**Kick-off: small wooden walking robot kit**

Schools and training centres want a desk-top robot that pupils build, program and repair themselves. We will make a small wooden two-legged walking robot with a head that looks about, sold as a kit. Plan for 600 a year. The schools pay for their own repairs out of small budgets, so this is a low-cost product and cost weighs heavily in every choice.

**Use**
- It walks on dry, level desks indoors. Each step gains at least 30 mm, with the free foot 3 mm clear of the desk.
- Standing on both feet, it must not topple on a desk tilted by 10°.
- The head turns at least 50° to each side.
- It walks for 1.5 hours on one charge of the AA rechargeable cells (IEC R6) that schools already own. Pupils change the cells without tools.
- It stands in a locker compartment 150 mm wide, 150 mm deep and 250 mm high, and weighs no more than 650 g with cells.

**What it must carry**
- The usual ultrasonic ranger, looking ahead: board 45 x 20 mm, holes at 41 x 17 mm, two 16 mm cans 26 mm apart.
- Two lamp modules and one motion sensor from our plug-in range. Their boards are 19.5 x 28 mm, with M3 screw places 10.5 mm to the side of the middle and, on the lamps, 15 mm ahead of it. Pupils should find two spare places to move modules to.
- A cased single-board computer, 68 x 38 x 8 mm.

**Building and repair**
- Pupils build it with a screwdriver, pliers and glue.
- A school must be able to replace any motor without breaking a glued joint.
- A shorted lead must not overheat the wiring.

Processes and suppliers are open.

---

**What has to be moved**

The hard part is standing on one foot. To lift a foot, the robot must first bring its weight over the other one. If I size at the 650 g limit and put the whole weight half a hip spacing (29.5 mm) from the standing hip, the lean takes 0.65 × 9.81 × 0.0295 = 0.19 N m. A 9 g hobby servo stalls at about 0.17 N m, so it loses. A standard 40 x 20 mm servo stalls at 0.32 N m on 4.8 V. I use that one servo everywhere, so a school stocks one spare.

Each leg needs a sideways roll at the hip and a swivel at the foot. The obvious layout is one servo per joint. With the neck that makes five, and the second servo in each leg has no good place: above the foot servo the leg has 35.8 mm left, so a case 39.8 mm long would have to lie across a leg only 19 mm wide. Instead one servo in the body leans it over both hips. That leaves four drives: two ankles, the lean and the neck.

**Lean first, then lift**

The lean servo's horn is screwed to the back of the chest, on a spacer, and its case swings as the crank. Two studs 19 mm above the lean axis carry the yokes, which span the tops of the legs 59 mm apart. The legs swing on two hip pins below.

With fixed hip pins a foot would leave the desk as soon as the body leaned, while the weight was still between the feet. So the pins run in slots with 8 mm of travel. From the middle they have 4 mm each way, so the body leans asin(4/29.5) = 7.8° with both feet down. Then the standing leg's pin seats and the other foot rises.

A pin in mid-slot can't stop the body nodding, so there are two yokes, 42.5 mm apart. The front one ends in forks, so a finished leg slides in from the side. The rear one turns on bushes behind the legs. Acetal rollers on the hip pins keep friction in the slots low, and their collars hold the legs in place fore and aft.

At 0.51 kg, my estimate of the finished mass, the same sum gives 0.15 N m on the lean servo. With acceleration I expect a peak near 0.18 N m. That is fine against the stall torque, but 0.15 N m is close to the 0.16 N m I allow for continuous work, and at 0.55 kg nothing would be left, so a long walk needs a heat test.

**Ankles and neck**

Each foot servo stands on its head between two leg plates 40 mm apart, with its flanges in their slots. The sole hangs on the horn. Two ribs reach 2 mm below the sole, which keeps the 1.4 mm screw heads off the desk. To step, the standing ankle turns the robot: 0.51 kg at a radius of about 50 mm, brought to 60°/s in 0.1 s, takes about 0.013 N m. The servo's plain output bush also bears the robot's off-centre weight: 5 N × 23 mm = 0.12 N m with the centre of mass at the foot's inner edge, which needs a test. Both ankles swing together by 18° each way, so the free foot travels 2 × 59 × sin 18° = 36 mm. The robot itself gains half of that, 18 mm a step.

The neck servo also stands on its head, in the floor of the head, with its horn screwed to a bridge between chest and back plate. The head should weigh about 0.3 kg with its centre some 13 mm behind the neck, which puts 0.04 N m of bending on the output's plain bush. The body's lean adds to that. A separate neck bearing would relieve it; I leave it out only if the bush passes a wear test with the body leaned.

**Where the cells go**

Four AA cells give 4.8 V; three would give 3.6 V and starve the servos. At 1.9 Ah they hold 9.1 Wh, or 2.3 hours at a mean of 4 W. The torso is full of crank and legs. Hung behind the back plate, cells and holders (117 g) would sit 36 mm further back and move the robot's centre about 8 mm toward the heels. So they lie in the head, on both sides of the neck servo, under a hinged lid. A tape stay stops the lid at 105°.

The controller hangs on a plate behind the head, with its plugs in the open. That plate has to swing past the back plate. At that height the back plate's edges reach 50.1 mm from the neck axis, and 10 mm spacers put the hanging plate 52 mm away.

**Flat sheet, one thickness**

At 600 a year, moulds for this many shapes wouldn't pay. I cut 23 different pieces by laser from 2.5 mm MDF, with no tooling. That makes every piece flat, so corners are tabs in slots. Glued tabs are 0.04 mm longer than their slots and hold while the glue sets. Screwed tabs get 0.2 mm of play. MDF threads badly, so screws go into nylon standoffs, brass studs, nuts or the servos' own plastic. The rollers are turned from acetal rod. The controller is a two-layer FR4 board of our own. Servos, standoffs, holders and sensors are bought.

**Leads and fuses**

The leg and lean leads hang in loops below the back plate, climb it under a cable tie, and loop again to give the neck its slack. The head's leads leave through a window in its rear plate. Each holder has a 2.6 A resettable fuse between its cells, and each servo port has a 1 A fuse. Every plug on the controller is keyed and fits only its own kind of port.

**Building and servicing it**

Feet and legs come first, with each leg closed round its centred servo. Then the crank is built round the lean servo, with the yokes already on its studs, and the legs are hung. This whole group slides onto the chest's hip pins. The neck and bridge follow, then the back plate. The screw of the crank's rear pivot stud passes through a 3.8 mm hole in that plate, so the stud finds the servo's axis before the screw is tightened. The head closes round its floor, and the controller goes on last.

For repair, the head is turned aside and three screws free the back plate. One spline screw then releases crank and legs together, which also opens the way to the neck servo's spline screw.

**Check against the brief**

- Locker: met. Upright it is 217 mm high over the ears' screw rings, 130 mm wide over the feet, and about 126 mm deep from the ranger to the leads.
- Mass, 650 g: estimated at 510 to 550 g, to be weighed.
- Step, 30 mm: missed, the robot gains 18 mm. 30 mm would take asin(30/59) = 31° of swivel, but the controller stops at 18° to keep the free foot off the standing leg. Question to the buyer: is 18 mm enough? If not, feet and gait must change until 31° clears that leg.
- Foot clearance, 3 mm: about 4 mm at the foot's lowest corner with 20° of lean; to be tested.
- Tilted desk, 10°: I estimate 16° to the rear, the weaker way; to be tested.
- Head, 50° each way: met, 60°.
- Running time, 1.5 hours: 2.3 hours on paper, to be tested with aged cells.
- Cells changed without tools: met, through the lid.
- Ranger, modules and computer: met where they are drawn. The ears are the two spare places, but there are only three sensor ports, so lamps can be moved there, not added. The motion sensor doesn't fit an ear yet: its dome reaches 2.25 mm below its board and strikes the ring glued at the ear's tip. That ring must become a loose one.
- Screwdriver, pliers and glue: met. The four countersunk screws of the cell holders are cross-recessed, ISO 7046 M3 x 8, because hex socket ones would take a 2 mm key.
- Motors replaced without breaking glue: met, though a new foot or lean motor also needs a new cable tie.
- Shorted leads: fused, or on the sensor ports limited by the 0.5 A regulator; to be tested.
- Cost: not costed; bought parts, cutting and the board must be priced before release.

The weak spots are my own trades. On one foot the centre of mass stays only about 7 mm inside the foot's edge with the head at 20°, and about 4 mm at 40°, so the controller limits the neck while walking. It also limits lean and swivel, because at 28° of lean the free foot would strike the standing leg from 13° of swivel. A jammed servo draws 0.8 A, which its 1 A fuse lets through, so with the fuse alone it would heat until someone used the power switch. The controller therefore measures each servo's current and switches the servos off when one stays stalled; how soon has to be tested with a jammed servo, and the board costs more. And the yokes leave a little play, which lets the body nod by just under a degree. Over the 40 mm from the ankle to the ribs' front end that takes about 0.7 mm of the free foot's clearance, so the clearance has to be measured with the play taken up.

The model below doesn't have the loose ear ring or a step of 30 mm yet. I'll release it only with that ring, and with either the 30 mm step or the buyer's yes to 18 mm.

design.py (build123d, millimetres) builds the pieces and their assembly, and ends with product, the parts list, where each made piece names the folder of its shop programs. Its other words: bodies: what moves as one, the first standing still; joins: how the copies of a body hold; joints: a tree, each at 0 in the pose drawn; stops: copies that meet at the end of a range; loops: pins that close a linkage; cables: drawn only; order: each copy with the way it comes from, and how far; show: about six seconds of the product at work; along: threaded on before the wire is fixed; slings: cloth or cord fast to two bodies; yearly: how many are made in a year; spec: the ratings, loads, sizes and flows of such a product; drives: what moves each axis; balances: it walks, flies, swims or balances. Part 1 of 3:

FILE: design.py
"""Small walking biped kit of laser-cut MDF.

Four standard hobby servos: one swivels each foot, one leans the body over either foot, one turns the head.
The lean servo's horn is screwed to the chest and its case swings as a crank. The crank carries the body on two yokes, front and
rear, that span the tops of the legs, and the legs swing on two hip pins whose rollers run in slots: the body first leans, then
lifts a foot. The cells lie in the head, on both sides of the neck; the controller hangs behind it.
Left and right are the robot's own."""
import math

from build123d import *


# ---- sheet and joints
T = 2.5  # MDF sheet
PLAY = 0.2  # of a sheet, a nut or a screwed tab in its slot
SLOT = T + PLAY
GRIP = 0.04  # a glued tab is this much longer than its slot
LEAD_IN = 0.4  # chamfer on a tab's corners
M3, M3_CLEAR, M3_PITCH = 3, 3.2, 0.5
NUT_FLATS, NUT_H, LOCK_NUT_H, WASHER_T = 5.5, 2.4, 4, 0.5  # ISO 4032, ISO 10511 and ISO 7089, M3
NUT_WALL, NUT_SLOT = 4, 8.5  # trapped nut: wood under the nut, length of the screw's slot
SUNK_HEAD_D, SUNK_SEAT_D = 5.5, 6.3  # ISO 7046 M3: the head, and the sharp edge of its cone
WASHER_D, LARGE_WASHER_D, LARGE_WASHER_T = 7, 9, 0.8  # ISO 7089 and ISO 7093, M3
M1_6, M1_6_NUT_FLATS, M1_6_NUT_H = 1.6, 3.2, 1.3  # ISO 4032
SMALL_CLEAR, TAPPING_PILOT = 2, 1.3  # for M1.6 and for 1.7 mm tapping screws
RING_D, RANGER_RING_D = 7, 5
POST_D, POST_THREAD, PIVOT_HOLE = 6, 10, 6.3  # round standoffs

# ---- pose
TORSO_ROLL = 21.5
LEFT_YAW, RIGHT_YAW, NECK_YAW = -19.5, -30.5, -4.5
LEAN_RANGE, ANKLE_RANGE, NECK_RANGE, LID_RANGE = 30, 35, 60, 105
HIP_IN, HIP_OUT = -38, 26  # the torso's roll against a leg at the two ends of the lean
GAIT_LEAN, GAIT_SWIVEL, GAIT_NECK = 20, 18, 20  # the controller's limits in walking

# ---- standard servo: the flanges' underside on z = 0, the output up the z axis, the long end toward -x
SERVO_L, SERVO_W, SERVO_AXIS = 39.8, 19.8, 10
SERVO_UP, SERVO_DOWN, SERVO_BOSS_D, SERVO_BOSS_H = 10, 26.7, 13, 2
SERVO_MID = SERVO_AXIS - SERVO_L / 2
FLANGE_SPAN, FLANGE_W, FLANGE_T, FLANGE_HOLE, FLANGE_GAP = 54, 18, 2.5, 4.2, 2
FLANGE_PITCH_X, FLANGE_PITCH_Y = 48, 10
FLANGE_RIB_W, FLANGE_RIB_H = 1.2, 2
SERVO_LEAD_Z = 4 - SERVO_DOWN
SPLINE_D, SPLINE_ROOT, SPLINE_TEETH, SPLINE_TOP, SPLINE_THREAD = 5.9, 5.4, 25, 16, 8  # 25T servo spline
HORN_D, HORN_T, HORN_FACE = 21, 2.5, 18.5
HORN_HUB_D, HORN_HUB_Z, HORN_WEB = 9, 12.5, 1.2
HORN_CENTRE_HOLE = 7
HORN_HOLES = [(x, y) for x in (-7, 7) for y in (-3.5, 3.5)]
FLANGE_HOLES = [(SERVO_MID + x, y) for x in (-FLANGE_PITCH_X / 2, FLANGE_PITCH_X / 2) for y in (-FLANGE_PITCH_Y / 2, FLANGE_PITCH_Y / 2)]

# ---- torso: origin on the lean axis, on the chest's front face
HIP_X = 29.5
CHEST_TOP, CHEST_TOP_X, CHEST_WIDE_X, CHEST_LOW, CHEST_LOW_X, CHEST_R = 52.5, 32.3, 39, -19.5, 27, 2.5
WINDOW_W, WINDOW_TOP, WINDOW_LOW = 12, 43.3, 20
BRIDGE_TOP, BRIDGE_W, BRIDGE_TAB, BRIDGE_TAB_X = 50, 34, 12, 10
PIN_L = 60  # the hip pins are round standoffs
BACK_Y = T + PIN_L  # front face of the back plate
BACK_TOP_X, BACK_WIDE_X = 30.5, 37.5
BACK_LOW, BACK_LOW_X = -6, 35  # the leg leads pass under this edge
BACK_WINDOW, BACK_WINDOW_Z = (11.5, 4.5), 41.5  # passes the ranger's plug
IDLER_STUD, IDLER_HOLE = 6, 3.8  # the wide hole lets the stud centre itself in the crank before it is tightened
NECK_Y = 28
SHOULDER_IN, SHOULDER_X, ARMPIT_Z = 19, 29, 34
HAND_X, HAND_Z, HAND_D = 53.2, 23.5, 19.5
WRIST_TOP, WRIST_LOW = (50, 31), (45, 22.5)

# ---- legs: origin on the yoke pin, z up the leg
LEG_Y, LEG_GAP = 7.5, 40  # front face of the front plate; between the plates
LEG_REAR_Y = LEG_Y + T + LEG_GAP
LEG_TOP, LEG_TOP_R, LEG_W, LEG_LOW_W, LEG_STEP, LEG_LOW, LEG_LOW_R = 7, 5, 19, 24, -47, -64, 2
LUG_X, LUG_Z, LUG_D = 14, -52, 11
PIN_NEAR, PIN_FAR = 15, 23  # the hip pin below the yoke pin, at the two ends of its slot
FLANGE_Z, RIB_NOTCH = -55.5, (1.8, 3.4)  # the foot servo's flange, and the notch for its rib
LEAD_WINDOW, LEAD_WINDOW_Z = (8.5, 5), FLANGE_Z - SERVO_LEAD_Z - 1.5  # passes a servo plug
SEATED = 0.05  # a seated pin stands this near its slot's end
ROLLER_D, ROLLER_L, ROLLER_BORE, ROLLER_SLOT, ROLLER_CHAMFER = 9, 3, 6.2, 9.3, 0.4
COLLAR_D, END_PLAY = 12, 0.3  # a roller's collar keeps the leg from the chest or the back plate
FRONT_COLLAR, REAR_COLLAR = LEG_Y - T - END_PLAY, BACK_Y - LEG_REAR_Y - T - END_PLAY
ANKLE_Y = LEG_Y + T + LEG_GAP / 2 - SERVO_MID
SOLE_Z = FLANGE_Z - HORN_FACE

# ---- crank and yokes
CRANK = (PIN_NEAR + PIN_FAR) / 2
HORN_Y = 2 * T  # the lean horn stands on a spacer, which makes room for the front yoke
FLANGE_Y = HORN_Y + HORN_FACE
BUSH_T, BUSH_D, BUSH_L = 1, 4.1, 1.2  # shoulder washers that centre the crank's screws in the servo's flanges
CRANK_POST, CRANK_SPACER, YOKE_STUD, FRONT_STUD, YOKE_BUSH = 32, 10, 4, 3, 3
CRANK_Y, FRONT_CRANK_Y = FLANGE_Y + BUSH_T + CRANK_POST, FLANGE_Y - FLANGE_T - BUSH_T - CRANK_SPACER  # the plates' inner faces
CRANK_W, CRANK_END, CRANK_EYE_D = 18, 4, 10
UPPER_HOLES, LOWER_HOLES = FLANGE_HOLES[:2], FLANGE_HOLES[2:]
YOKE_W, YOKE_HUB_D, YOKE_PLAY = 13, 23, 0.25
FRONT_YOKE_UP, FRONT_YOKE_DOWN, FRONT_YOKE_EYE_D = 7, 4, 11  # its lower edge clears the servo's gear cover
FORK_D, FORK_MOUTH, FORK_PLAY = 15, 5, 0.3  # a fork's mouth widens from this far beyond the leg's standoff
YOKE_Y, FRONT_YOKE_Y = LEG_REAR_Y + T + YOKE_PLAY, LEG_Y + T + YOKE_PLAY

# ---- feet: origin on the ankle axis, on the sole's top face; a left foot has its outer side toward +x
SOLE_IN, SOLE_OUT, SOLE_TOE, SOLE_HEEL = -20.7, 32.8, -47, 25.5
TOE_CLIP, TOE_CLIP_IN, TOE_CLIP_OUT = 7.5, 6.5, 16
RIB_H, RIB_TOE, RIB_TAB, RIB_TAB_PITCH = 6.5, -40.5, 15, 42
RIB_L, RIB_MID = SOLE_HEEL - RIB_TOE, (SOLE_HEEL + RIB_TOE) / 2
SOLE_HEIGHT = (RIB_H + T) / 2

# ---- head: z = 0 at its lower edge, y as on the torso
HEAD_W, HEAD_H, FACE_Y, REAR_Y, SIDE_END = 96, 60, -3.5, 67.5, 75
INNER_X = HEAD_W / 2 - T
FLOOR_Z = 3.5
FLOOR_TOP = FLOOR_Z + T
HEAD_Z = BRIDGE_TOP + HORN_FACE - FLANGE_T - FLOOR_TOP
FLOOR_TAB, FLOOR_TABS_Y = 14, (19, 48)
KEEPER_L, KEEPER_W, KEEPER_TINE = 10, 22, 3
FINGER, FINGERS_Z = 16, (24, 52)
REAR_TAB, REAR_TABS_Z = 10, (FLOOR_Z + 5, 50)
REAR_WINDOW, REAR_WINDOW_Z = (46, 9), 41  # the head's leads leave through it
SIDE_CLIP = (5, 3)
EYE_X, EYE_Z, EYE_W, EYE_H = 30, 34, 12.5, 26
MOUTH_W, MOUTH_H, MOUTH_Z = 18.5, 3, 9
HINGE_Y, HINGE_LUG_D, HINGE_HOLE, HINGE_PIN_W = 6, 9, 4.3, 3
CHEEK_Y, CHEEK_Z = 28, 30  # middle of a lamp module
CHEEK_WINDOW, CHEEK_WINDOW_Y = (5.5, 9), 58

# ---- lid: origin on the hinge axis
LID_W, LID_FRONT, LID_REAR = 90.4, -6.5, 60.5
LID_TAB, LID_TAB_X, LID_TAB_L = 10.5, 25, 3.5
LID_WINDOW, LID_WINDOW_Y = (10.5, 5.5), 7
EAR_X, EAR_Y, EAR_TILT = 27.5, 12, 28  # an ear's lower front edge
EAR_PLATE_W, EAR_PLATE_H, EAR_MODULE_H = 18.5, 33.5, 19.5
GUSSET_H, GUSSET_L, GUSSET_TAB, GUSSET_TAB_H = 17, 14, 10, 9.5
GUSSET_FOOT, GUSSET_FOOT_Y = 8, 7
GUSSET_Y = EAR_Y + T * math.cos(math.radians(EAR_TILT))
GUSSET_X = (EAR_PLATE_W - T) / 2
MOTION_Y, MOTION_WINDOW, MOTION_WINDOW_Y = 26, (10, 5), 54.5
STAY_W, STAY_T, STAY_SLOT, STAY_Z = 4, 0.3, (5, 2), 54  # a tape that ends the lid's swing
STAY_FOLD_Y, STAY_FOLD_W, STAY_FOLD_TOP, STAY_FOLD_LOW = 62, 3.5, 49, 10  # its slack hangs behind the neck servo

# ---- plug-in modules: origin under the board, between its side notches, the tip toward +y
MODULE_W, MODULE_L, BOARD_T = 19.5, 28, 1.6
MODULE_SIDE, MODULE_TIP, MODULE_NOTCH_D = 10.5, 15, 5
NOTCH_SPIGOT_D, NOTCH_SPIGOT_L = 4.9, 1.4  # of the shoulder washer in a notch
SOCKET_W, SOCKET_L, SOCKET_H, SOCKET_END, SOCKET_DEPTH = 10.5, 12.5, 5.5, -19, 9
SOCKET_Z = BOARD_T + SOCKET_H / 2
LAMP_D, LAMP_H, LAMP_Y = 5, 8.5, 6
DOME_D, DOME_L, DOME_Y, DOME_Z, DOME_SKIRT = 11.5, 13, 9, 3.5, 4
PITCH, PIN_SQUARE, PLUG_L = 2.54, 0.64, 14  # 2.54 mm pin headers and their crimp housings
HEADER_PIN, HEADER_TAIL, CONTACT_W = 6, 3, 1.5
LATCH_W, LATCH_T, LATCH_PAD = 3, 1, (1, 4)  # on a module's plug, which it also keys
PUSH_FIT = 0.02  # a contact on its pin, a horn on its spline

# ---- ranger
RANGER_W, RANGER_H, RANGER_Z = 45, 20, 16.2
RANGER_HOLES = [(x, y) for x in (-20.5, 20.5) for y in (-8.5, 8.5)]
CAN_X, CAN_D, CAN_H, CAN_MOUTH, CAN_RECESS = 13, 16, 12, 13, 1.2
CRYSTAL, CRYSTAL_Y = (10.5, 4, 3.5), -7.5
RANGER_PLUG_Y = 8

# ---- plate behind the head
PACK_SPACER = 10  # lets the plate swing past the corners of the back plate
PACK_Y = REAR_Y + T + PACK_SPACER
PACK_LOW, PACK_STEP = -32, 9.5
PACK_TOP, PACK_EAR_W, PACK_EAR_H, PACK_SCREW_X, PACK_SCREW_Z = 37, 10, 9.5, 41, 42
TONGUE_X, TONGUE_W, TONGUE_TAB = 22, 18, 12  # two tongues of the head's floor carry the plate

PCB_W, PCB_UP, PCB_DOWN, PCB_R, PCB_Z = 80, 24, -44, 2, 13
PCB_Y = PACK_Y + T + NUT_H
PCB_HOLES = [(x, y) for x in (-36, 36) for y in (-40, 6)]
# JST top-entry sockets: pitch, pin, hole, length beyond the pins, the two sides from the pins' row, height, and height with the plug
JST = {"PH": (2, 0.5, 0.75, 3.9, (-2.8, 1.7), 6, 8), "XH": (2.5, 0.64, 1, 4.9, (-3.4, 2.35), 7, 9.8)}
SHROUD, SHROUD_FLOOR, KEY_W, CRIMP_W = 0.6, 1.5, 0.8, 1.3
SOCKETS = {"Servo": ("PH", 3), "Sensor": ("XH", 3), "Ranger": ("XH", 4), "Computer": ("XH", 2)}  # no plug fits a port of another kind
PORT_PITCH = 6
PORTS = {"Servo": [((k - 4.5) * PORT_PITCH, -38.5, -90) for k in range(10)], "Sensor": [(-35, -5, -90), (-15.5, -4, -90), (36, -5, -90)],
         "Ranger": [(0, -15, 0)], "Computer": [(-35, -17, -90)]}  # x, y and turn
LEADS = {"left foot": ("Servo", 1), "lean": ("Servo", 4), "neck": ("Servo", 6), "right foot": ("Servo", 8), "left lamp": ("Sensor", 0),
         "motion": ("Sensor", 1), "right lamp": ("Sensor", 2), "ranger": ("Ranger", 0), "computer": ("Computer", 0)}  # the port that each takes
POWER_PORT, POWER_PITCH, POWER_PIN, POWER_HOLE = (21, -17.5), 3.96, 1.14, 1.7  # JST VH, two ways
POWER_BASE, POWER_PLUG, POWER_PIN_L, POWER_CONTACT_W = (7.9, 6.8, 3.2), (7.9, 6.8, 13.3), 7.7, 2.4
POWER_PINS = [(-POWER_PITCH / 2, 0), (POWER_PITCH / 2, 0)]

# ---- cells and computer in the head
CELL_D, CELL_L, CELL_CAP_D, CELL_CAP_H, CELL_PITCH = 14.3, 50.3, 5.1, 1.2, 15.2  # AA cells, IEC R6
HOLDER_L, HOLDER_W, HOLDER_H, HOLDER_WALL, HOLDER_FLOOR = 58, 32, 15, 1.3, 2
HOLDER_X, HOLDER_Y, HOLDER_HOLES = 27, 36.2, [(-9, 0), (9, 0)]
CELL_Z, CELL_PLAY, CELL_LIP = HOLDER_FLOOR + CELL_D / 2, 0.2, 0.35
CELL_SHIFT, CONTACT_T, CONTACT_PRESS = 1.5, 0.4, 0.3
CELLS = [(way * CELL_PITCH / 2, way) for way in (-1, 1)]  # place across the holder, and the way of the plus end
HOLDER_SCREW_Z, LINK_W, TERMINAL_D, TERMINAL_OUT, CELL_FUSE = 3, 3, 3, 1.2, (1, 4, 7)
COMPUTER, COMPUTER_X, COMPUTER_R = (68, 38, 8), 10, 8  # cased computer behind the eyes
COMPUTER_Y = FACE_Y + T + COMPUTER[2]

# ---- wiring
WIRE, BEND = 1.2, 4.2  # 26 AWG, and the radius of its bends
POWER_WIRE, POWER_BEND = 1.7, 5.2  # 22 AWG, from the cells
SERVO_WIRES, MODULE_WIRES, RANGER_WIRES = ("orange", "red", "brown"), ("yellow", "red", "black"), ("brown", "red", "orange", "yellow")
COMPUTER_WIRES = ("red", "black")
LOOM_Y, WINDOW_LANES = PCB_Y + 17.5, (11, 15.5, 19.5)  # the leads run behind the controller's plugs, on both sides of its antenna
SPINE_Y, SPINE_LOW, BOW_Y, BOW_TOP, BOW_LOW = BACK_Y + T + 4.5, 6, BACK_Y + T + 9.5, 36, 0
TIE_W, TIE_T, TIE_HEAD, TIE_HOLE, TIE_PITCH = 2.5, 1, (3.6, 5, 4.7), 3.5, 16
TIE_Y, TIE_Z, TIE_LANE = BACK_Y + T + WIRE / 2, 26.5, 4  # between the sweeps of the crank's screw heads
LEG_LOOP, CRANK_LOOP_Z, LID_LOOP_Y, LID_LOOP_Z = (14, -37), -23, 10, 46
MODULE_PLUG_END = PLUG_L - SOCKET_DEPTH - SOCKET_END

ON_FLOOR = (Align.CENTER, Align.CENTER, Align.MIN)


# ---------------------------------------------------------------- features that the plates share
def tab(length, turn, reach=T):
    """A tab with lead-in corners, standing on the current place; turn 0 points it toward +y."""
    half = length / 2
    Polygon((-half, 0), (half, 0), (half, reach - LEAD_IN), (half - LEAD_IN, reach), (LEAD_IN - half, reach), (-half, reach - LEAD_IN), align=None,
            rotation=turn)


def slot(length, turn=0, play=-GRIP):
    """The slot for a tab of that length."""
    Rectangle(length + play, SLOT, rotation=turn, mode=Mode.SUBTRACT)


def hole(diameter):
    Circle(diameter / 2, mode=Mode.SUBTRACT)


def horn_holes():
    hole(HORN_CENTRE_HOLE)
    with Locations(*HORN_HOLES):
        hole(SMALL_CLEAR)


def nut_trap(way):
    """A screw slot with a cross pocket for its nut, running in from an edge toward +y (way 1) or -y (way -1)."""
    with Locations((0, way * NUT_SLOT / 2)):
        Rectangle(M3_CLEAR, NUT_SLOT, mode=Mode.SUBTRACT)
    with Locations((0, way * (NUT_WALL + (NUT_H + PLAY) / 2))):
        Rectangle(NUT_FLATS + PLAY, NUT_H + PLAY, mode=Mode.SUBTRACT)


def both_sides(half):
    """A symmetric outline from its +x half, listed from below."""
    return [*half, *[(-x, y) for x, y in reversed(half)]]


# ---------------------------------------------------------------- torso
def make_chest_plate():
    with BuildPart() as chest:
        with BuildSketch() as outline:
            Polygon(*both_sides([(CHEST_LOW_X, CHEST_LOW), (CHEST_WIDE_X, 0), (CHEST_TOP_X, CHEST_TOP)]), align=None)
            fillet(outline.vertices().group_by(Axis.Y)[-1], CHEST_R)
            horn_holes()
            with Locations((-HIP_X, 0), (HIP_X, 0)):
                hole(M3_CLEAR)
            with Locations(*[(x, BRIDGE_TOP - T / 2) for x in (-BRIDGE_TAB_X, BRIDGE_TAB_X)]):
                slot(BRIDGE_TAB)
            with Locations((0, (WINDOW_TOP + WINDOW_LOW) / 2)):
                Rectangle(WINDOW_W, WINDOW_TOP - WINDOW_LOW, mode=Mode.SUBTRACT)
            with Locations(*[(x, RANGER_Z + y) for x, y in RANGER_HOLES]):
                hole(SMALL_CLEAR)
        extrude(amount=T)
    return chest.part


def make_back_plate():
    with BuildPart() as back:
        with BuildSketch() as outline:
            Polygon(*both_sides([(BACK_LOW_X, BACK_LOW), (BACK_WIDE_X, 0), (BACK_TOP_X, CHEST_TOP)]), align=None)
            fillet(outline.vertices(), CHEST_R)
            hole(IDLER_HOLE)
            with Locations((-HIP_X, 0), (HIP_X, 0), (0, BRIDGE_TOP - T / 2)):
                hole(M3_CLEAR)
            with Locations(*[(x, BRIDGE_TOP - T / 2) for x in (-BRIDGE_TAB_X, BRIDGE_TAB_X)]):
                slot(BRIDGE_TAB, play=PLAY)
            with Locations((0, TIE_Z)), GridLocations(TIE_PITCH, 0, 2, 1):
                hole(TIE_HOLE)
            with Locations((0, BACK_WINDOW_Z)):
                RectangleRounded(*BACK_WINDOW, 1, mode=Mode.SUBTRACT)
        extrude(amount=T)
    return back.part


def make_arm():
    with BuildPart() as arm:
        with BuildSketch() as outline:
            Polygon((SHOULDER_IN, ARMPIT_Z), WRIST_LOW, WRIST_TOP, (SHOULDER_X, CHEST_TOP), (SHOULDER_IN, CHEST_TOP), align=None)
            fillet(outline.vertices().group_by(Axis.X)[0], CHEST_R)
            with Locations((HAND_X, HAND_Z)):
                Circle(HAND_D / 2)
        extrude(amount=T)
    return arm.part


def make_bridge():
    with BuildPart() as bridge:
        with BuildSketch():
            with Locations((0, T + PIN_L / 2)):
                Rectangle(BRIDGE_W, PIN_L)
            for y, turn in ((T, 180), (BACK_Y, 0)):
                with Locations((-BRIDGE_TAB_X, y), (BRIDGE_TAB_X, y)):
                    tab(BRIDGE_TAB, turn)
            with Locations((0, NECK_Y)):
                horn_holes()
            with Locations((0, BACK_Y)):
                nut_trap(-1)
        extrude(amount=T)
    return bridge.part


def make_horn_spacer():
    with BuildPart() as spacer:
        with BuildSketch():
            Circle(HORN_D / 2)
            horn_holes()
        extrude(amount=T)
    return spacer.part


def hip_roller(collar):
    """It turns on a hip pin and rolls in a leg's slot; its collar ends on z = 0."""
    with BuildPart() as roller:
        Cylinder(COLLAR_D / 2, collar, align=(Align.CENTER, Align.CENTER, Align.MAX))
        Cylinder(ROLLER_D / 2, ROLLER_L, align=ON_FLOOR)
        chamfer(roller.edges().group_by(Axis.Z)[-1], ROLLER_CHAMFER)
        with Locations((0, 0, ROLLER_L)):
            CounterSinkHole(ROLLER_BORE / 2, ROLLER_BORE / 2 + ROLLER_CHAMFER, counter_sink_angle=90)
    return roller.part


def make_front_roller():
    return hip_roller(FRONT_COLLAR)


def make_rear_roller():
    return hip_roller(REAR_COLLAR)


# ---------------------------------------------------------------- crank, yokes, legs and feet
def make_crank_plate():
    with BuildPart() as crank:
        with BuildSketch():
            with Locations((0, -SERVO_MID)):
                RectangleRounded(CRANK_W, FLANGE_PITCH_X + 2 * CRANK_END, CRANK_END)
            hole(PIVOT_HOLE)
            with Locations((0, CRANK), *[(y, -x) for x, y in FLANGE_HOLES]):
                hole(M3_CLEAR)
        extrude(amount=T)
    return crank.part


def make_front_crank_plate():
    top = -UPPER_HOLES[0][0]
    with BuildPart() as crank:  # it hangs from the servo's upper flange and ends above the horn
        with BuildSketch():
            with Locations((0, top)):
                RectangleRounded(CRANK_W, 2 * CRANK_END, CRANK_END - 1)
            Polygon(*both_sides([(CRANK_EYE_D / 2, CRANK), (CRANK_W / 2, top)]), align=None)
            with Locations((0, CRANK)):
                Circle(CRANK_EYE_D / 2)
            with Locations((0, CRANK), *[(y, -x) for x, y in UPPER_HOLES]):
                hole(M3_CLEAR)
        extrude(amount=T)
    return crank.part


def make_yoke():
    with BuildPart() as yoke:
        with BuildSketch():
            SlotCenterToCenter(2 * HIP_X, YOKE_W)
            Circle(YOKE_HUB_D / 2)
            with GridLocations(HIP_X, 0, 3, 1):
                hole(PIVOT_HOLE)
        extrude(amount=T)
    return yoke.part


def make_front_yoke():
    with BuildPart() as yoke:  # its ends are forks, so that a finished leg slides in from the side
        with BuildSketch():
            Circle(YOKE_HUB_D / 2)
            Rectangle(YOKE_HUB_D, YOKE_HUB_D, align=(Align.CENTER, Align.MAX), mode=Mode.SUBTRACT)
            with Locations((0, (FRONT_YOKE_UP - FRONT_YOKE_DOWN) / 2)):
                Rectangle(2 * HIP_X, FRONT_YOKE_UP + FRONT_YOKE_DOWN)
            Circle(FRONT_YOKE_EYE_D / 2)
            hole(PIVOT_HOLE)
            with PolarLocations(HIP_X, 2):
                Circle(FORK_D / 2)
                with Locations((FORK_D / 2 - FORK_PLAY, 0)):
                    SlotCenterToCenter(FORK_D, PIVOT_HOLE, mode=Mode.SUBTRACT)
                with Locations((FORK_MOUTH + FORK_D / 2 - PIVOT_HOLE / 2, 0)):  # lead-in
                    RegularPolygon(FORK_D / 2, 4, mode=Mode.SUBTRACT)
        extrude(amount=T)
    return yoke.part


def make_leg_plate():
    with BuildPart() as leg:
        with BuildSketch() as outline:
            Polygon(*both_sides([(LEG_LOW_W / 2, LEG_LOW), (LEG_LOW_W / 2, LEG_STEP - 1), (LEG_LOW_W / 2 - 1, LEG_STEP), (LEG_W / 2, LEG_STEP),
                                 (LEG_W / 2, LEG_TOP)]), align=None)
            fillet(outline.vertices().group_by(Axis.Y)[-1], LEG_TOP_R)
            fillet(outline.vertices().group_by(Axis.Y)[0], LEG_LOW_R)
            with Locations((LUG_X / 2, LUG_Z)):
                SlotCenterToCenter(LUG_X, LUG_D)
            with Locations((0, 0), (LUG_X, LUG_Z)):
                hole(M3_CLEAR)
            with Locations((0, -CRANK)):
                SlotCenterToCenter(PIN_FAR - PIN_NEAR, ROLLER_SLOT, rotation=90, mode=Mode.SUBTRACT)
            with Locations((0, LEAD_WINDOW_Z)):
                RectangleRounded(*LEAD_WINDOW, 1, mode=Mode.SUBTRACT)
            with Locations((0, FLANGE_Z - FLANGE_T / 2)):  # the servo's flange and its rib
                Rectangle(FLANGE_W + 0.3, SLOT, mode=Mode.SUBTRACT)
            with Locations((0, FLANGE_Z - FLANGE_T - RIB_NOTCH[1] / 2)):
                Rectangle(*RIB_NOTCH, mode=Mode.SUBTRACT)
        extrude(amount=T)
    return leg.part


def make_sole():
    with BuildPart() as sole:
        with BuildSketch():
            Polygon((SOLE_IN + TOE_CLIP_IN, SOLE_TOE), (SOLE_OUT - TOE_CLIP_OUT, SOLE_TOE), (SOLE_OUT, SOLE_TOE + TOE_CLIP),
                    (SOLE_OUT, SOLE_HEEL), (SOLE_IN, SOLE_HEEL), (SOLE_IN, SOLE_TOE + TOE_CLIP), align=None)
            for x, turn in ((SOLE_IN, 90), (SOLE_OUT, -90)):
                with Locations((x, RIB_MID)), GridLocations(0, RIB_TAB_PITCH, 1, 2):
                    tab(RIB_TAB, turn)
            horn_holes()
        extrude(amount=T)
    return sole.part


def make_foot_rib():
    with BuildPart() as rib:
        with BuildSketch():
            Rectangle(RIB_L, RIB_H)
            with GridLocations(RIB_TAB_PITCH, 0, 2, 1):
                slot(RIB_TAB)
        extrude(amount=T)
    return rib.part


# ---------------------------------------------------------------- head
def make_face_plate():
    with BuildPart() as face:
        with BuildSketch():
            with Locations((0, HEAD_H / 2)):
                Rectangle(HEAD_W, HEAD_H)
            with Locations(*[(x, z + GRIP / 2 * (z == FINGERS_Z[-1])) for x in (-HEAD_W / 2, HEAD_W / 2) for z in FINGERS_Z]):
                Rectangle(2 * T, FINGER - GRIP, mode=Mode.SUBTRACT)
            with Locations((-EYE_X, EYE_Z), (EYE_X, EYE_Z)):
                SlotOverall(EYE_H, EYE_W, rotation=90, mode=Mode.SUBTRACT)
            with Locations((0, MOUTH_Z)):
                Rectangle(MOUTH_W, MOUTH_H, mode=Mode.SUBTRACT)
        extrude(amount=T)
    return face.part


def make_head_side():
    front = FACE_Y + T
    with BuildPart() as side:
        with BuildSketch():
            Polygon((front, 0), (SIDE_END, 0), (SIDE_END, HEAD_H - SIDE_CLIP[1]), (SIDE_END - SIDE_CLIP[0], HEAD_H), (front, HEAD_H), align=None)
            with Locations(*[(front, z) for z in FINGERS_Z]):
                tab(FINGER, 90)
            with Locations((HINGE_Y, HEAD_H)):
                Circle(HINGE_LUG_D / 2)
                hole(HINGE_HOLE)
            with Locations(*[(y, FLOOR_Z + T / 2) for y in FLOOR_TABS_Y]):
                slot(FLOOR_TAB)
            with Locations(*[(REAR_Y + T / 2, z) for z in REAR_TABS_Z]):
                slot(REAR_TAB, 90)
            with Locations((CHEEK_Y, CHEEK_Z + MODULE_SIDE), (CHEEK_Y - MODULE_TIP, CHEEK_Z)):
                hole(M3_CLEAR)
            with Locations((CHEEK_WINDOW_Y, CHEEK_Z)):
                RectangleRounded(*CHEEK_WINDOW, 1, mode=Mode.SUBTRACT)
        extrude(amount=T)
    return side.part


def make_head_rear():
    with BuildPart() as rear:
        with BuildSketch():
            with Locations((0, (FLOOR_Z + HEAD_H) / 2)):
                Rectangle(2 * INNER_X, HEAD_H - FLOOR_Z)
            for x, turn in ((-INNER_X, 90), (INNER_X, -90)):
                with Locations(*[(x, z) for z in REAR_TABS_Z]):
                    tab(REAR_TAB, turn)
            with Locations((-LID_TAB_X, HEAD_H), (LID_TAB_X, HEAD_H)):  # the lid rests here
                Rectangle(LID_TAB + 1.5, T, mode=Mode.SUBTRACT)
            with Locations((-TONGUE_X, FLOOR_Z), (TONGUE_X, FLOOR_Z)):
                Rectangle(TONGUE_W + PLAY, 2 * SLOT, mode=Mode.SUBTRACT)
            with Locations((-PACK_SCREW_X, PACK_SCREW_Z), (PACK_SCREW_X, PACK_SCREW_Z)):
                hole(M3_CLEAR)
            with Locations((0, REAR_WINDOW_Z)):
                RectangleRounded(*REAR_WINDOW, 3, mode=Mode.SUBTRACT)
            with Locations((0, STAY_Z)):
                Rectangle(*STAY_SLOT, mode=Mode.SUBTRACT)
        extrude(amount=T)
    return rear.part


def make_head_floor():
    with BuildPart() as floor:
        with BuildSketch():
            with Locations((0, (FACE_Y + T + REAR_Y) / 2)):
                Rectangle(2 * INNER_X, REAR_Y - FACE_Y - T)
            for x, turn in ((-INNER_X, 90), (INNER_X, -90)):
                with Locations(*[(x, y) for y in FLOOR_TABS_Y]):
                    tab(FLOOR_TAB, turn)
            with Locations((-TONGUE_X, REAR_Y), (TONGUE_X, REAR_Y)):
                Rectangle(TONGUE_W, PACK_Y - REAR_Y, align=(Align.CENTER, Align.MIN))
            with Locations((-TONGUE_X, PACK_Y), (TONGUE_X, PACK_Y)):
                tab(TONGUE_TAB, 0)
            with Locations((0, NECK_Y - SERVO_MID)):  # the neck servo and the ribs of its flanges
                Rectangle(SERVO_W + 0.5, SERVO_L + 0.5, mode=Mode.SUBTRACT)
                Rectangle(FLANGE_RIB_W + 0.8, FLANGE_SPAN + 0.5, mode=Mode.SUBTRACT)
            with Locations(*[(y, NECK_Y - x) for x, y in FLANGE_HOLES], *[(side * HOLDER_X, HOLDER_Y + x) for side in (-1, 1) for x, _ in HOLDER_HOLES]):
                hole(M3_CLEAR)
        extrude(amount=T)
    return floor.part


def make_nut_keeper():
    with BuildPart() as keeper:  # a comb that stops two nuts beside the servo from turning; origin between them
        with BuildSketch():
            with Locations((KEEPER_L / 2 - KEEPER_TINE, 0)):
                RectangleRounded(KEEPER_L, KEEPER_W, 1)
            with GridLocations(0, FLANGE_PITCH_Y, 1, 2):
                Rectangle(2 * KEEPER_TINE + 1, NUT_FLATS + PLAY, mode=Mode.SUBTRACT)
        extrude(amount=T)
    return keeper.part


def make_lid():
    with BuildPart() as lid:
        with BuildSketch():
            with Locations((0, (LID_FRONT + LID_REAR) / 2)):
                Rectangle(LID_W, LID_REAR - LID_FRONT)
            for x, turn in ((-LID_W / 2, 90), (LID_W / 2, -90)):  # hinge pins
                with Locations((x, 0)):
                    tab(HINGE_PIN_W, turn, (HEAD_W - LID_W) / 2)
            with Locations((-LID_TAB_X, LID_REAR), (LID_TAB_X, LID_REAR)):
                tab(LID_TAB, 0, LID_TAB_L)
            with Locations((-EAR_X, LID_WINDOW_Y), (EAR_X, LID_WINDOW_Y)):
                Rectangle(*LID_WINDOW, mode=Mode.SUBTRACT)
            with Locations(*[(x + g, GUSSET_Y + GUSSET_FOOT_Y) for x in (-EAR_X, EAR_X) for g in (-GUSSET_X, GUSSET_X)]):
                slot(GUSSET_FOOT, 90)
            with Locations((MODULE_SIDE, MOTION_Y)):
                hole(M3_CLEAR)
            with Locations((0, MOTION_WINDOW_Y)):
                Rectangle(*MOTION_WINDOW, mode=Mode.SUBTRACT)
        extrude(amount=T)
    return lid.part


EAR_RINGS = [(-MODULE_SIDE, EAR_MODULE_H), (0, EAR_MODULE_H + MODULE_TIP)]


def make_ear():
    with BuildPart() as ear:
        with BuildSketch():
            with Locations((0, EAR_PLATE_H / 2)):
                Rectangle(EAR_PLATE_W, EAR_PLATE_H)
            with Locations((-EAR_PLATE_W / 2, GUSSET_TAB_H), (EAR_PLATE_W / 2, GUSSET_TAB_H)):
                Rectangle(2 * T, GUSSET_TAB - GRIP, mode=Mode.SUBTRACT)
            with Locations(*EAR_RINGS):
                Circle(RING_D / 2)
                hole(M3_CLEAR)
        extrude(amount=T)
    return ear.part


def make_ear_gusset():
    slope = Vector(0, 1).rotate(Axis.Z, -EAR_TILT)
    with BuildPart() as gusset:
        with BuildSketch():
            Polygon((0, 0), (GUSSET_L, 0), slope * GUSSET_H, align=None)
            with Locations(slope * GUSSET_TAB_H):
                tab(GUSSET_TAB, 90 - EAR_TILT)
            with Locations((GUSSET_FOOT_Y, 0)):
                tab(GUSSET_FOOT, 180)
        extrude(amount=T)
    return gusset.part


def make_ring_spacer():
    with BuildPart() as ring:
        with BuildSketch():
            Circle(RING_D / 2)
            hole(M3_CLEAR)
        extrude(amount=T)
    return ring.part


def make_ranger_ring():
    with BuildPart() as ring:
        with BuildSketch():
            Circle(RANGER_RING_D / 2)
            hole(SMALL_CLEAR)
        extrude(amount=T)
    return ring.part


def make_pack_plate():
    ear_x, ear_top = INNER_X - PACK_EAR_W, PACK_TOP + PACK_EAR_H
    with BuildPart() as pack:
        with BuildSketch() as outline:
            Polygon(*both_sides([(HEAD_W / 2, PACK_LOW), (HEAD_W / 2, PACK_LOW + PACK_STEP), (INNER_X, PACK_LOW + PACK_STEP),
                                 (INNER_X, ear_top), (ear_x, ear_top), (ear_x, PACK_TOP)]), align=None)
            fillet(outline.vertices().filter_by_position(Axis.Y, PACK_TOP, ear_top), CHEST_R)
            with Locations(*[(x, PCB_Z + y) for x, y in PCB_HOLES], (-PACK_SCREW_X, PACK_SCREW_Z), (PACK_SCREW_X, PACK_SCREW_Z)):
                hole(M3_CLEAR)
            with Locations((-TONGUE_X, FLOOR_Z + T / 2), (TONGUE_X, FLOOR_Z + T / 2)):
                slot(TONGUE_TAB)
        extrude(amount=T)
    return pack.part


def pin_row(ways, pitch=PITCH):
    """The pins of a connector about its middle, pin 1 first, along +x."""
    return [((k - (ways - 1) / 2) * pitch, 0) for k in range(ways)]


def port_pins(ways):
    """The pins of a 2.54 mm header about its middle, pin 1 first, from +y to -y."""
    return [(0, -x) for x, _ in pin_row(ways)]


def on_port(x, y, turn):
    return Pos(x, y) * Rot(0, 0, turn)


def make_controller_board():
    with BuildPart() as board:
        with BuildSketch():
            with Locations((0, (PCB_UP + PCB_DOWN) / 2)):
                RectangleRounded(PCB_W, PCB_UP - PCB_DOWN, PCB_R)
            with Locations(*PCB_HOLES):
                hole(M3_CLEAR)
            for kind, (series, ways) in SOCKETS.items():
                pitch, _, drill, *_ = JST[series]
                with Locations(*[on_port(*port) for port in PORTS[kind]]), Locations(*pin_row(ways, pitch)):
                    hole(drill)
            with Locations(POWER_PORT), Locations(*POWER_PINS):
                hole(POWER_HOLE)
        extrude(amount=BOARD_T)
    return board.part


# ---------------------------------------------------------------- bought: servo
def spline_section(under=0):
    with BuildSketch() as section:
        Polygon(*[Vector(((SPLINE_ROOT if k % 2 else SPLINE_D) - under) / 2, 0).rotate(Axis.Z, k * 180 / SPLINE_TEETH)
                  for k in range(2 * SPLINE_TEETH)], align=None)
    return section.sketch


def make_servo_case():
    seam, shoulder = 0.25, 3
    with BuildPart() as case:
        with BuildSketch(Plane.XY.offset(-SERVO_DOWN)):
            with Locations((SERVO_MID, 0)):
                RectangleRounded(SERVO_L, SERVO_W, 1)
        extrude(amount=SERVO_DOWN + SERVO_UP)
        chamfer(case.edges().group_by(Axis.Z)[0], 0.6)
        with BuildSketch(Plane.XZ):  # the gear cover slopes over the motor
            end = SERVO_AXIS - SERVO_L
            Polygon((end, SERVO_UP - shoulder), (end + 2 * shoulder, SERVO_UP), (end, SERVO_UP), align=None)
        extrude(amount=SERVO_W, both=True, mode=Mode.SUBTRACT)
        for z in (-2, 5 - SERVO_DOWN):  # seams between cover, middle and floor
            with BuildSketch(Plane.XY.offset(z)):
                with Locations((SERVO_MID, 0)):
                    Rectangle(SERVO_L + 1, SERVO_W + 1)
                    RectangleRounded(SERVO_L - 2 * seam, SERVO_W - 2 * seam, 1, mode=Mode.SUBTRACT)
            extrude(amount=seam, mode=Mode.SUBTRACT)
        with BuildSketch():  # flanges with open holes
            with Locations((SERVO_MID, 0)):
                RectangleRounded(FLANGE_SPAN, FLANGE_W, 1)
            with Locations(*FLANGE_HOLES):
                hole(FLANGE_HOLE)
            with Locations(*[(x + math.copysign(FLANGE_HOLE / 2, x), y) for x, y in FLANGE_HOLES]):
                Rectangle(FLANGE_HOLE, FLANGE_GAP, mode=Mode.SUBTRACT)
        extrude(amount=FLANGE_T)
        with BuildSketch(Plane.XZ):  # a rib on each flange
            with Locations((SERVO_MID, FLANGE_T)):
                Polygon(*both_sides([(FLANGE_SPAN / 2, 0), (SERVO_L / 2, FLANGE_RIB_H)]), align=None)
        extrude(amount=FLANGE_RIB_W / 2, both=True)
        with BuildSketch(Plane.XY.offset(SERVO_UP)):
            Circle(SERVO_BOSS_D / 2)
            with Locations((-8, 0)):
                Circle(5)
        extrude(amount=SERVO_BOSS_H)
        with Locations((0, 0, SERVO_UP + SERVO_BOSS_H)):  # output bush
            Hole(SPLINE_D / 2 + 0.05, 8)
        with Locations(Plane.YX.offset(SERVO_DOWN)), Locations((0, SERVO_MID)), GridLocations(SERVO_W - 5.5, SERVO_L - 5.5, 2, 2):
            Hole(1.6, 1)  # sunk case screws
        with Locations((SERVO_AXIS, 0, SERVO_LEAD_Z)):  # the lead's grommet
            Box(2, 5, 2, mode=Mode.SUBTRACT)
    return case.part


def make_servo_output():
    low = SERVO_UP + SERVO_BOSS_H
    with BuildPart() as output:
        with Locations((0, 0, low - 8)):
            Cylinder(SPLINE_D / 2, 8, align=ON_FLOOR)
        with BuildSketch(Plane.XY.offset(low)):
            add(spline_section())
        extrude(amount=SPLINE_TOP - low)
        with Locations((0, 0, SPLINE_TOP)):
            Hole(M3 / 2, SPLINE_THREAD)
    return output.part


def make_servo_horn():
    with BuildPart() as horn:
        with Locations((0, 0, HORN_HUB_Z)):
            Cylinder(HORN_HUB_D / 2, HORN_FACE - HORN_HUB_Z, align=ON_FLOOR)
        with BuildSketch(Plane.XY.offset(HORN_FACE - HORN_T)):
            Circle(HORN_D / 2)
            with Locations(*HORN_HOLES):
                hole(TAPPING_PILOT)
        extrude(amount=HORN_T)
        with BuildSketch(Plane.XY.offset(HORN_HUB_Z)):
            add(spline_section(2 * PUSH_FIT))
        extrude(amount=SPLINE_TOP - HORN_HUB_Z, mode=Mode.SUBTRACT)
        with Locations((0, 0, HORN_FACE)):
            CounterBoreHole(M3_CLEAR / 2, 3.1, HORN_FACE - SPLINE_TOP - HORN_WEB)
    return horn.part


# ---------------------------------------------------------------- bought: sensors, lamps, plugs
def make_ranger_board():
    with BuildPart() as board:
        with BuildSketch():
            Rectangle(RANGER_W, RANGER_H)
            with Locations(*RANGER_HOLES):
                hole(SMALL_CLEAR)
        extrude(amount=BOARD_T)
        with Locations((-12, 0, 0), (12, 0, 0), (0, -3, 0)):  # chips on the back
            Box(4, 9, 1.6, align=(Align.CENTER, Align.CENTER, Align.MAX))
    return board.part


def make_ranger_can():
    with BuildPart() as can:
        Cylinder(CAN_D / 2, CAN_H, align=ON_FLOOR)
        fillet(can.edges().sort_by(Axis.Z)[-1], 0.6)
        with Locations((0, 0, CAN_H)):
            Hole(CAN_MOUTH / 2, CAN_RECESS)
    return can.part


def make_ranger_mesh():
    with BuildPart() as mesh:
        Cylinder(CAN_MOUTH / 2, CAN_RECESS / 2, align=ON_FLOOR)
    return mesh.part


def make_ranger_crystal():
    with BuildPart() as crystal:
        with BuildSketch():
            SlotOverall(*CRYSTAL[:2])
        extrude(amount=CRYSTAL[2])
        fillet(crystal.edges().group_by(Axis.Z)[-1], 0.5)
    return crystal.part


def make_ranger_joint():
    with BuildPart() as joint:  # a header pin's soldered end
        Cone(0.8, 0.3, 1.4, align=ON_FLOOR)
    return joint.part


def make_ranger_header():
    with BuildPart() as strip:
        Box(PITCH, 4 * PITCH, PITCH, align=ON_FLOOR)
        with Locations(*port_pins(4)):
            Box(PIN_SQUARE, PIN_SQUARE, PITCH + HEADER_PIN, align=ON_FLOOR)
    return strip.part


def crimp_housing(ways):
    with BuildPart() as housing:
        with BuildSketch():
            Rectangle(PITCH, ways * PITCH)
            with Locations(*port_pins(ways)):
                Rectangle(CONTACT_W - PUSH_FIT, CONTACT_W - PUSH_FIT, mode=Mode.SUBTRACT)
        extrude(amount=PLUG_L)
    return housing.part


def make_ranger_plug():
    with BuildPart() as plug:
        add(crimp_housing(4))
        with Locations((PITCH / 2, 0, PLUG_L / 2)), Locations(*port_pins(4)):  # windows for the contacts' barbs
            Box(PITCH / 2, 1.2, 1.5, mode=Mode.SUBTRACT)
    return plug.part


def make_lead_plug():
    with BuildPart() as plug:
        add(crimp_housing(3))
        with Locations((PITCH / 2, 0, PLUG_L)):  # latch and thumb pad
            Box(LATCH_T, LATCH_W, PLUG_L - 1, align=(Align.MIN, Align.CENTER, Align.MAX))
            Box(LATCH_T + LATCH_PAD[0], LATCH_W, LATCH_PAD[1], align=(Align.MIN, Align.CENTER, Align.MAX))
    return plug.part


def crimp_contacts(places, width, length, pin, depth):
    with BuildPart() as contacts:
        with Locations(*places):
            Box(width, width, length, align=ON_FLOOR)
            Box(pin - PUSH_FIT, pin - PUSH_FIT, depth, align=ON_FLOOR, mode=Mode.SUBTRACT)
    return contacts.part


def make_plug_contacts(ways):
    return crimp_contacts(port_pins(ways), CONTACT_W, PLUG_L, PIN_SQUARE, HEADER_PIN + 1)


def jst_keys(series, ways):
    """Where a JST plug has its two keys: on one long side only."""
    pitch, _, _, _, sides, *_ = JST[series]
    return [(end * (ways - 1) * pitch / 2, sides[1] - SHROUD / 2) for end in (-1, 1)]


def make_port(series, ways):
    pitch, pin, _, beyond, sides, height, _ = JST[series]
    length, width = (ways - 1) * pitch + beyond, sides[1] - sides[0]
    with BuildPart() as socket:
        with Locations((0, sum(sides) / 2)):
            Box(length, width, height, align=ON_FLOOR)
        with BuildSketch(Plane.XY.offset(SHROUD_FLOOR)):
            with Locations((0, sum(sides) / 2)):
                Rectangle(length - 2 * SHROUD, width - 2 * SHROUD)
            with Locations(*jst_keys(series, ways)):
                Rectangle(KEY_W + PLAY, 2 * SHROUD)
        extrude(amount=height, mode=Mode.SUBTRACT)
        with Locations(*pin_row(ways, pitch)):
            Box(pin - PUSH_FIT, pin - PUSH_FIT, SHROUD_FLOOR, align=ON_FLOOR, mode=Mode.SUBTRACT)
    return socket.part


def make_port_pins(series, ways):
    pitch, pin, *_, height, _ = JST[series]
    with BuildPart() as pins:
        with Locations((0, 0, -HEADER_TAIL)), Locations(*pin_row(ways, pitch)):
            Box(pin, pin, HEADER_TAIL + height - 1, align=ON_FLOOR)
    return pins.part


def make_port_plug(series, ways):
    pitch, _, _, beyond, sides, height, mated = JST[series]
    length, width = (ways - 1) * pitch + beyond, sides[1] - sides[0]
    with BuildPart() as plug:  # its nose lies on z = 0
        with BuildSketch():
            with Locations((0, sum(sides) / 2)):
                Rectangle(length - 2 * SHROUD - PLAY, width - 2 * SHROUD - PLAY)
            with Locations(*jst_keys(series, ways)):
                Rectangle(KEY_W, SHROUD + 2 * PLAY)
        extrude(amount=mated - SHROUD_FLOOR)
        with Locations((0, sum(sides) / 2, mated - SHROUD_FLOOR)):  # the rim that fingers pull on
            Box(length, width - 2 * SHROUD - PLAY, 1, align=(Align.CENTER, Align.CENTER, Align.MAX))
        with Locations(*pin_row(ways, pitch)):
            Box(CRIMP_W - PUSH_FIT, CRIMP_W - PUSH_FIT, mated, align=ON_FLOOR, mode=Mode.SUBTRACT)
    return plug.part

def make_port_contacts(series, ways):
    pitch, pin, *_, height, mated = JST[series]
    return crimp_contacts(pin_row(ways, pitch), CRIMP_W, mated - SHROUD_FLOOR, pin, height - SHROUD_FLOOR)


def make_power_socket():
    with BuildPart() as socket:
        Box(*POWER_BASE, align=ON_FLOOR)
        with Locations((0, -POWER_BASE[1] / 2 - 0.6, 0)):  # keying wall
            Box(5, 1.2, 9.4, align=ON_FLOOR)
        with Locations(*POWER_PINS):
            Box(POWER_PIN - PUSH_FIT, POWER_PIN - PUSH_FIT, POWER_BASE[2], align=ON_FLOOR, mode=Mode.SUBTRACT)
    return socket.part


def make_power_pins():
    with BuildPart() as pins:
        with Locations((0, 0, -HEADER_TAIL)), Locations(*POWER_PINS):
            Box(POWER_PIN, POWER_PIN, HEADER_TAIL + POWER_BASE[2] + POWER_PIN_L, align=ON_FLOOR)
    return pins.part


def make_power_plug():
    with BuildPart() as plug:
        Box(*POWER_PLUG, align=ON_FLOOR)
        with Locations(*POWER_PINS):
            Box(POWER_CONTACT_W - PUSH_FIT, POWER_CONTACT_W - PUSH_FIT, POWER_PLUG[2], align=ON_FLOOR, mode=Mode.SUBTRACT)
    return plug.part


def make_power_contacts():
    return crimp_contacts(POWER_PINS, POWER_CONTACT_W, POWER_PLUG[2], POWER_PIN, POWER_PIN_L + 1)


def make_lamp_board():
    with BuildPart() as board:
        with BuildSketch():
            RectangleRounded(MODULE_W, MODULE_L, 1)
            with Locations((-MODULE_SIDE, 0), (MODULE_SIDE, 0), (0, MODULE_TIP)):
                hole(MODULE_NOTCH_D)
        extrude(amount=BOARD_T)
        with Locations((0, 0, BOARD_T)):  # series resistor
            Box(3, 1.5, 0.6, align=ON_FLOOR)
    return board.part


def make_lamp():
    with BuildPart() as lamp:
        Cylinder(LAMP_D / 2, LAMP_H, align=ON_FLOOR)
        fillet(lamp.edges().sort_by(Axis.Z)[-1], LAMP_D / 2 - 0.1)
        Cylinder(LAMP_D / 2 + 0.4, 1, align=ON_FLOOR)
    return lamp.part


def make_module_socket():
    with BuildPart() as socket:  # the mouth lies on z = 0 and looks down
        Box(SOCKET_H, SOCKET_W, SOCKET_L, align=ON_FLOOR)
        with Locations((SOCKET_H / 2, 0)):  # the bridge that the latch hooks under
            Box(1.6, SOCKET_W - 3, 2, align=ON_FLOOR)
        Box(PITCH, 3 * PITCH, SOCKET_DEPTH, align=ON_FLOOR, mode=Mode.SUBTRACT)
        Box(PITCH / 2 + LATCH_T + PLAY / 2, LATCH_W + PLAY, SOCKET_DEPTH, align=(Align.MIN, Align.CENTER, Align.MIN), mode=Mode.SUBTRACT)
        with Locations((SOCKET_H / 2, 0, 2)):  # latch window
            Box(1.6, 4, 5, align=ON_FLOOR, mode=Mode.SUBTRACT)
        with Locations((-SOCKET_H / 4, 0, SOCKET_L)), Locations(*port_pins(3)):  # pins, bent down to the board
            Box(SOCKET_H / 2, PIN_SQUARE, 1, align=ON_FLOOR)
        with Locations((0, 0, SOCKET_DEPTH - HEADER_PIN)), Locations(*port_pins(3)):
            Box(PIN_SQUARE, PIN_SQUARE, HEADER_PIN, align=ON_FLOOR)
    return socket.part


def make_motion_board():
    with BuildPart() as board:
        with BuildSketch():
            RectangleRounded(MODULE_W, MODULE_L, 1)
            with Locations((-MODULE_SIDE, 0), (MODULE_SIDE, 0)):
                hole(MODULE_NOTCH_D)
            with Locations((0, DOME_Y + DOME_L / 2)):
                Rectangle(DOME_D, DOME_L, mode=Mode.SUBTRACT)
        extrude(amount=BOARD_T)
        with Locations((0, -1, BOARD_T), (0, 4, BOARD_T)):  # regulator and resistor
            Box(3, 1.6, 1, align=ON_FLOOR)
    return board.part


def make_motion_dome():
    with BuildPart() as dome:
        Cylinder(DOME_D / 2 - 0.2, DOME_L, align=ON_FLOOR)
        fillet(dome.edges().sort_by(Axis.Z)[-1], DOME_D / 2 - 0.4)
        Cylinder(DOME_D / 2, DOME_SKIRT, align=ON_FLOOR)
    return dome.part


def make_computer():
    with BuildPart() as computer:
        with BuildSketch():
            RectangleRounded(*COMPUTER[:2], COMPUTER_R)
        extrude(amount=COMPUTER[2])
        fillet(computer.edges().group_by(Axis.Z)[-1], 2)
        with BuildSketch(Plane.XY.offset(COMPUTER[2] / 2)):  # the seam between the halves of its case
            Rectangle(COMPUTER[0] + 1, COMPUTER[1] + 1)
            RectangleRounded(COMPUTER[0] - 0.6, COMPUTER[1] - 0.6, COMPUTER_R - 0.3, mode=Mode.SUBTRACT)
        extrude(amount=0.3, mode=Mode.SUBTRACT)
    return computer.part


# ---------------------------------------------------------------- bought: cells and holders
def make_holder_tray():
    inside = HOLDER_L - 2 * HOLDER_WALL
    with BuildPart() as tray:
        with BuildSketch():
            RectangleRounded(HOLDER_L, HOLDER_W, 1)
        extrude(amount=HOLDER_H)
        with BuildSketch(Plane.YZ):  # cradles, whose lips spring over the cells
            with Locations(*[(y, CELL_Z) for y, _ in CELLS]):
                Circle(CELL_D / 2 + CELL_PLAY)
                Rectangle(CELL_D - 2 * CELL_LIP, CELL_D, align=(Align.CENTER, Align.MIN))
        extrude(amount=inside / 2, both=True, mode=Mode.SUBTRACT)
        with Locations((-inside / 2, 0, CELL_Z)):  # room for the fuse
            Box(*CELL_FUSE, align=(Align.MIN, Align.CENTER, Align.CENTER), mode=Mode.SUBTRACT)
        with Locations((0, 0, HOLDER_H)):  # room for fingers
            Box(HOLDER_L / 2, 2 * HOLDER_W, HOLDER_H, mode=Mode.SUBTRACT)
        with Locations(*[(x, y, HOLDER_SCREW_Z) for x, y in HOLDER_HOLES]):
            CounterSinkHole(M3_CLEAR / 2, SUNK_SEAT_D / 2, counter_sink_angle=90)
            Cylinder(SUNK_SEAT_D / 2, HOLDER_H, align=ON_FLOOR, mode=Mode.SUBTRACT)
        with Locations(*[Plane((HOLDER_L / 2, y, CELL_Z), z_dir=(1, 0, 0)) for y, _ in CELLS]):
            Hole(TERMINAL_D / 2, HOLDER_WALL)
    return tray.part


def make_holder_contacts():
    wall = HOLDER_L / 2 - HOLDER_WALL
    with BuildPart() as contacts:
        for y, way in CELLS:
            with Locations(Plane((way * wall, y, CELL_Z), z_dir=(-way, 0, 0))):  # stud for the plus cap
                Cylinder(4, CONTACT_T, align=ON_FLOOR)
                Cylinder(2, wall - CELL_SHIFT - CELL_L / 2, align=ON_FLOOR)
            with Locations(Plane((-way * wall, y, CELL_Z), z_dir=(way, 0, 0))):  # conical spring, drawn pressing
                reach = wall + CELL_SHIFT - CELL_L / 2 + CONTACT_PRESS
                Cone(4.5, 2.5, reach, align=ON_FLOOR)
                Cone(3.9, 1.9, reach, align=ON_FLOOR, mode=Mode.SUBTRACT)
                Cylinder(4.5, CONTACT_T, align=ON_FLOOR)
        with Locations((CONTACT_T / 2 - wall, 0, CELL_Z)):  # the link between the cells, which the fuse closes
            Box(CONTACT_T, CELL_PITCH, LINK_W)
            Box(*CELL_FUSE, mode=Mode.SUBTRACT)
        with Locations(*[Plane((wall, y, CELL_Z), z_dir=(1, 0, 0)) for y, _ in CELLS]):  # rivets for the leads
            Cylinder(TERMINAL_D / 2, HOLDER_WALL + TERMINAL_OUT, align=ON_FLOOR)
    return contacts.part


def make_holder_fuse():
    with BuildPart() as fuse:
        with Locations((HOLDER_WALL - HOLDER_L / 2, 0, CELL_Z)):
            Box(*CELL_FUSE, align=(Align.MIN, Align.CENTER, Align.CENTER))
    return fuse.part


def make_cell():
    with BuildPart() as cell:
        Cylinder(CELL_D / 2, CELL_L - CELL_CAP_H, align=ON_FLOOR)
        chamfer(cell.edges().filter_by(GeomType.CIRCLE), 0.4)
        Cylinder(CELL_CAP_D / 2, CELL_L, align=ON_FLOOR)
    return cell.part


# ---------------------------------------------------------------- bought: fasteners
def pan_screw(d, length, head_d, head_h, point):
    """A cross-recessed pan head screw; its head bears on z = 0."""
    with BuildPart() as screw:
        Cylinder(head_d / 2, head_h, align=ON_FLOOR)
        fillet(screw.edges().sort_by(Axis.Z)[-1], 0.55 * head_h)
        with BuildSketch(Plane.XZ):
            Polygon((0, 0), (0, -length), (d / 2 - point[0], -length), (d / 2, point[1] - length), (d / 2, 0), align=None)
        revolve(axis=Axis.Z)
        with Locations((0, 0, head_h)), PolarLocations(0, 2, angular_range=180):
            Box(0.55 * head_d, 0.12 * head_d, head_h, mode=Mode.SUBTRACT)
    return screw.part


def make_m3_screw(length):
    return pan_screw(M3, length, 5.6, 2.4, (0.35, 0.35))  # ISO 7045


def make_ranger_screw():
    return pan_screw(M1_6, 8, 3.2, 1.3, (0.2, 0.2))  # ISO 7045


def make_tapping_screw(length):
    return pan_screw(1.7, length, 3.2, 1.4, (0.7, 1.35))


def make_countersunk_screw():
    with BuildPart() as screw:  # ISO 7046 M3 x 8, cross-recessed
        with BuildSketch(Plane.XZ):
            Polygon((0, 0), (0, -8), (M3 / 2, -8), (M3 / 2, (M3 - SUNK_SEAT_D) / 2), (SUNK_HEAD_D / 2, (SUNK_HEAD_D - SUNK_SEAT_D) / 2),
                    (SUNK_HEAD_D / 2, 0), align=None)
        revolve(axis=Axis.Z)
        with PolarLocations(0, 2, angular_range=180):
            Box(0.55 * SUNK_HEAD_D, 0.12 * SUNK_HEAD_D, 1.2, align=(Align.CENTER, Align.CENTER, Align.MAX), mode=Mode.SUBTRACT)
    return screw.part


def make_nut(d=M3, flats=NUT_FLATS, height=NUT_H):
    with BuildPart() as nut:
        with BuildSketch():
            RegularPolygon(flats / 2, 6, major_radius=False, rotation=30)
            hole(d)
        extrude(amount=height)
    return nut.part


def make_lock_nut():
    with BuildPart() as nut:
        add(make_nut())
        with Locations((0, 0, NUT_H)):  # the collar round the nylon ring
            Cylinder(2.6, LOCK_NUT_H - NUT_H, align=ON_FLOOR)
        fillet(nut.edges().sort_by(Axis.Z)[-1], 0.4)
        Cylinder(M3 / 2, LOCK_NUT_H, align=ON_FLOOR, mode=Mode.SUBTRACT)
    return nut.part


def make_washer(d=WASHER_D, thickness=WASHER_T):
    with BuildPart() as washer:
        with BuildSketch():
            Circle(d / 2)
            hole(M3_CLEAR)
        extrude(amount=thickness)
    return washer.part


def make_shoulder_washer(thickness, spigot_d, spigot_l):
    with BuildPart() as washer:  # its spigot fills a module's notch or a servo's open hole
        Cylinder(WASHER_D / 2, thickness, align=ON_FLOOR)
        Cylinder(spigot_d / 2, spigot_l, align=(Align.CENTER, Align.CENTER, Align.MAX))
        Hole(M3_CLEAR / 2)
    return washer.part


def make_standoff(length):
    with BuildPart() as post:
        Cylinder(POST_D / 2, length, align=ON_FLOOR)
        chamfer(post.edges().filter_by(GeomType.CIRCLE), 0.3)
        for end in (Plane.XY.offset(length), Plane.YX):
            with Locations(end):
                Hole(M3 / 2, min(POST_THREAD, length / 2))
    return post.part


def make_spacer(length):
    with BuildPart() as spacer:
        Cylinder(POST_D / 2, length, align=ON_FLOOR)
        chamfer(spacer.edges().filter_by(GeomType.CIRCLE), 0.2)
        Cylinder(M3_CLEAR / 2, length, align=ON_FLOOR, mode=Mode.SUBTRACT)
    return spacer.part


def make_lid_stay():
    lid_web, rear_web = (LID_REAR - MOTION_WINDOW_Y - MOTION_WINDOW[1] / 2, T), (T, HEAD_H - STAY_Z - STAY_SLOT[1] / 2)
    lid_eye, rear_eye = Vector(HINGE_Y + LID_REAR - lid_web[0] / 2, HEAD_H), Vector(REAR_Y + T / 2, HEAD_H - rear_web[1] / 2)
    front, rear = STAY_FOLD_Y - STAY_FOLD_W / 2, STAY_FOLD_Y + STAY_FOLD_W / 2
    with BuildPart() as stay:  # looped and glued round the lid's rear edge and the head's; sketched in the head's y and z
        with BuildSketch():
            with BuildLine():
                FilletPolyline(lid_eye, (front, STAY_FOLD_TOP), (front, STAY_FOLD_LOW), (rear, STAY_FOLD_LOW), (rear, STAY_FOLD_TOP), rear_eye,
                               radius=STAY_FOLD_W / 2 - PLAY)
            trace(line_width=STAY_T)
            for eye, (w, h) in ((lid_eye, lid_web), (rear_eye, rear_web)):
                with Locations(eye):
                    RectangleRounded(w + 2 * STAY_T, h + 2 * STAY_T, STAY_T)
                    Rectangle(w, h, mode=Mode.SUBTRACT)
        extrude(amount=STAY_W / 2, both=True)
    return stay.part
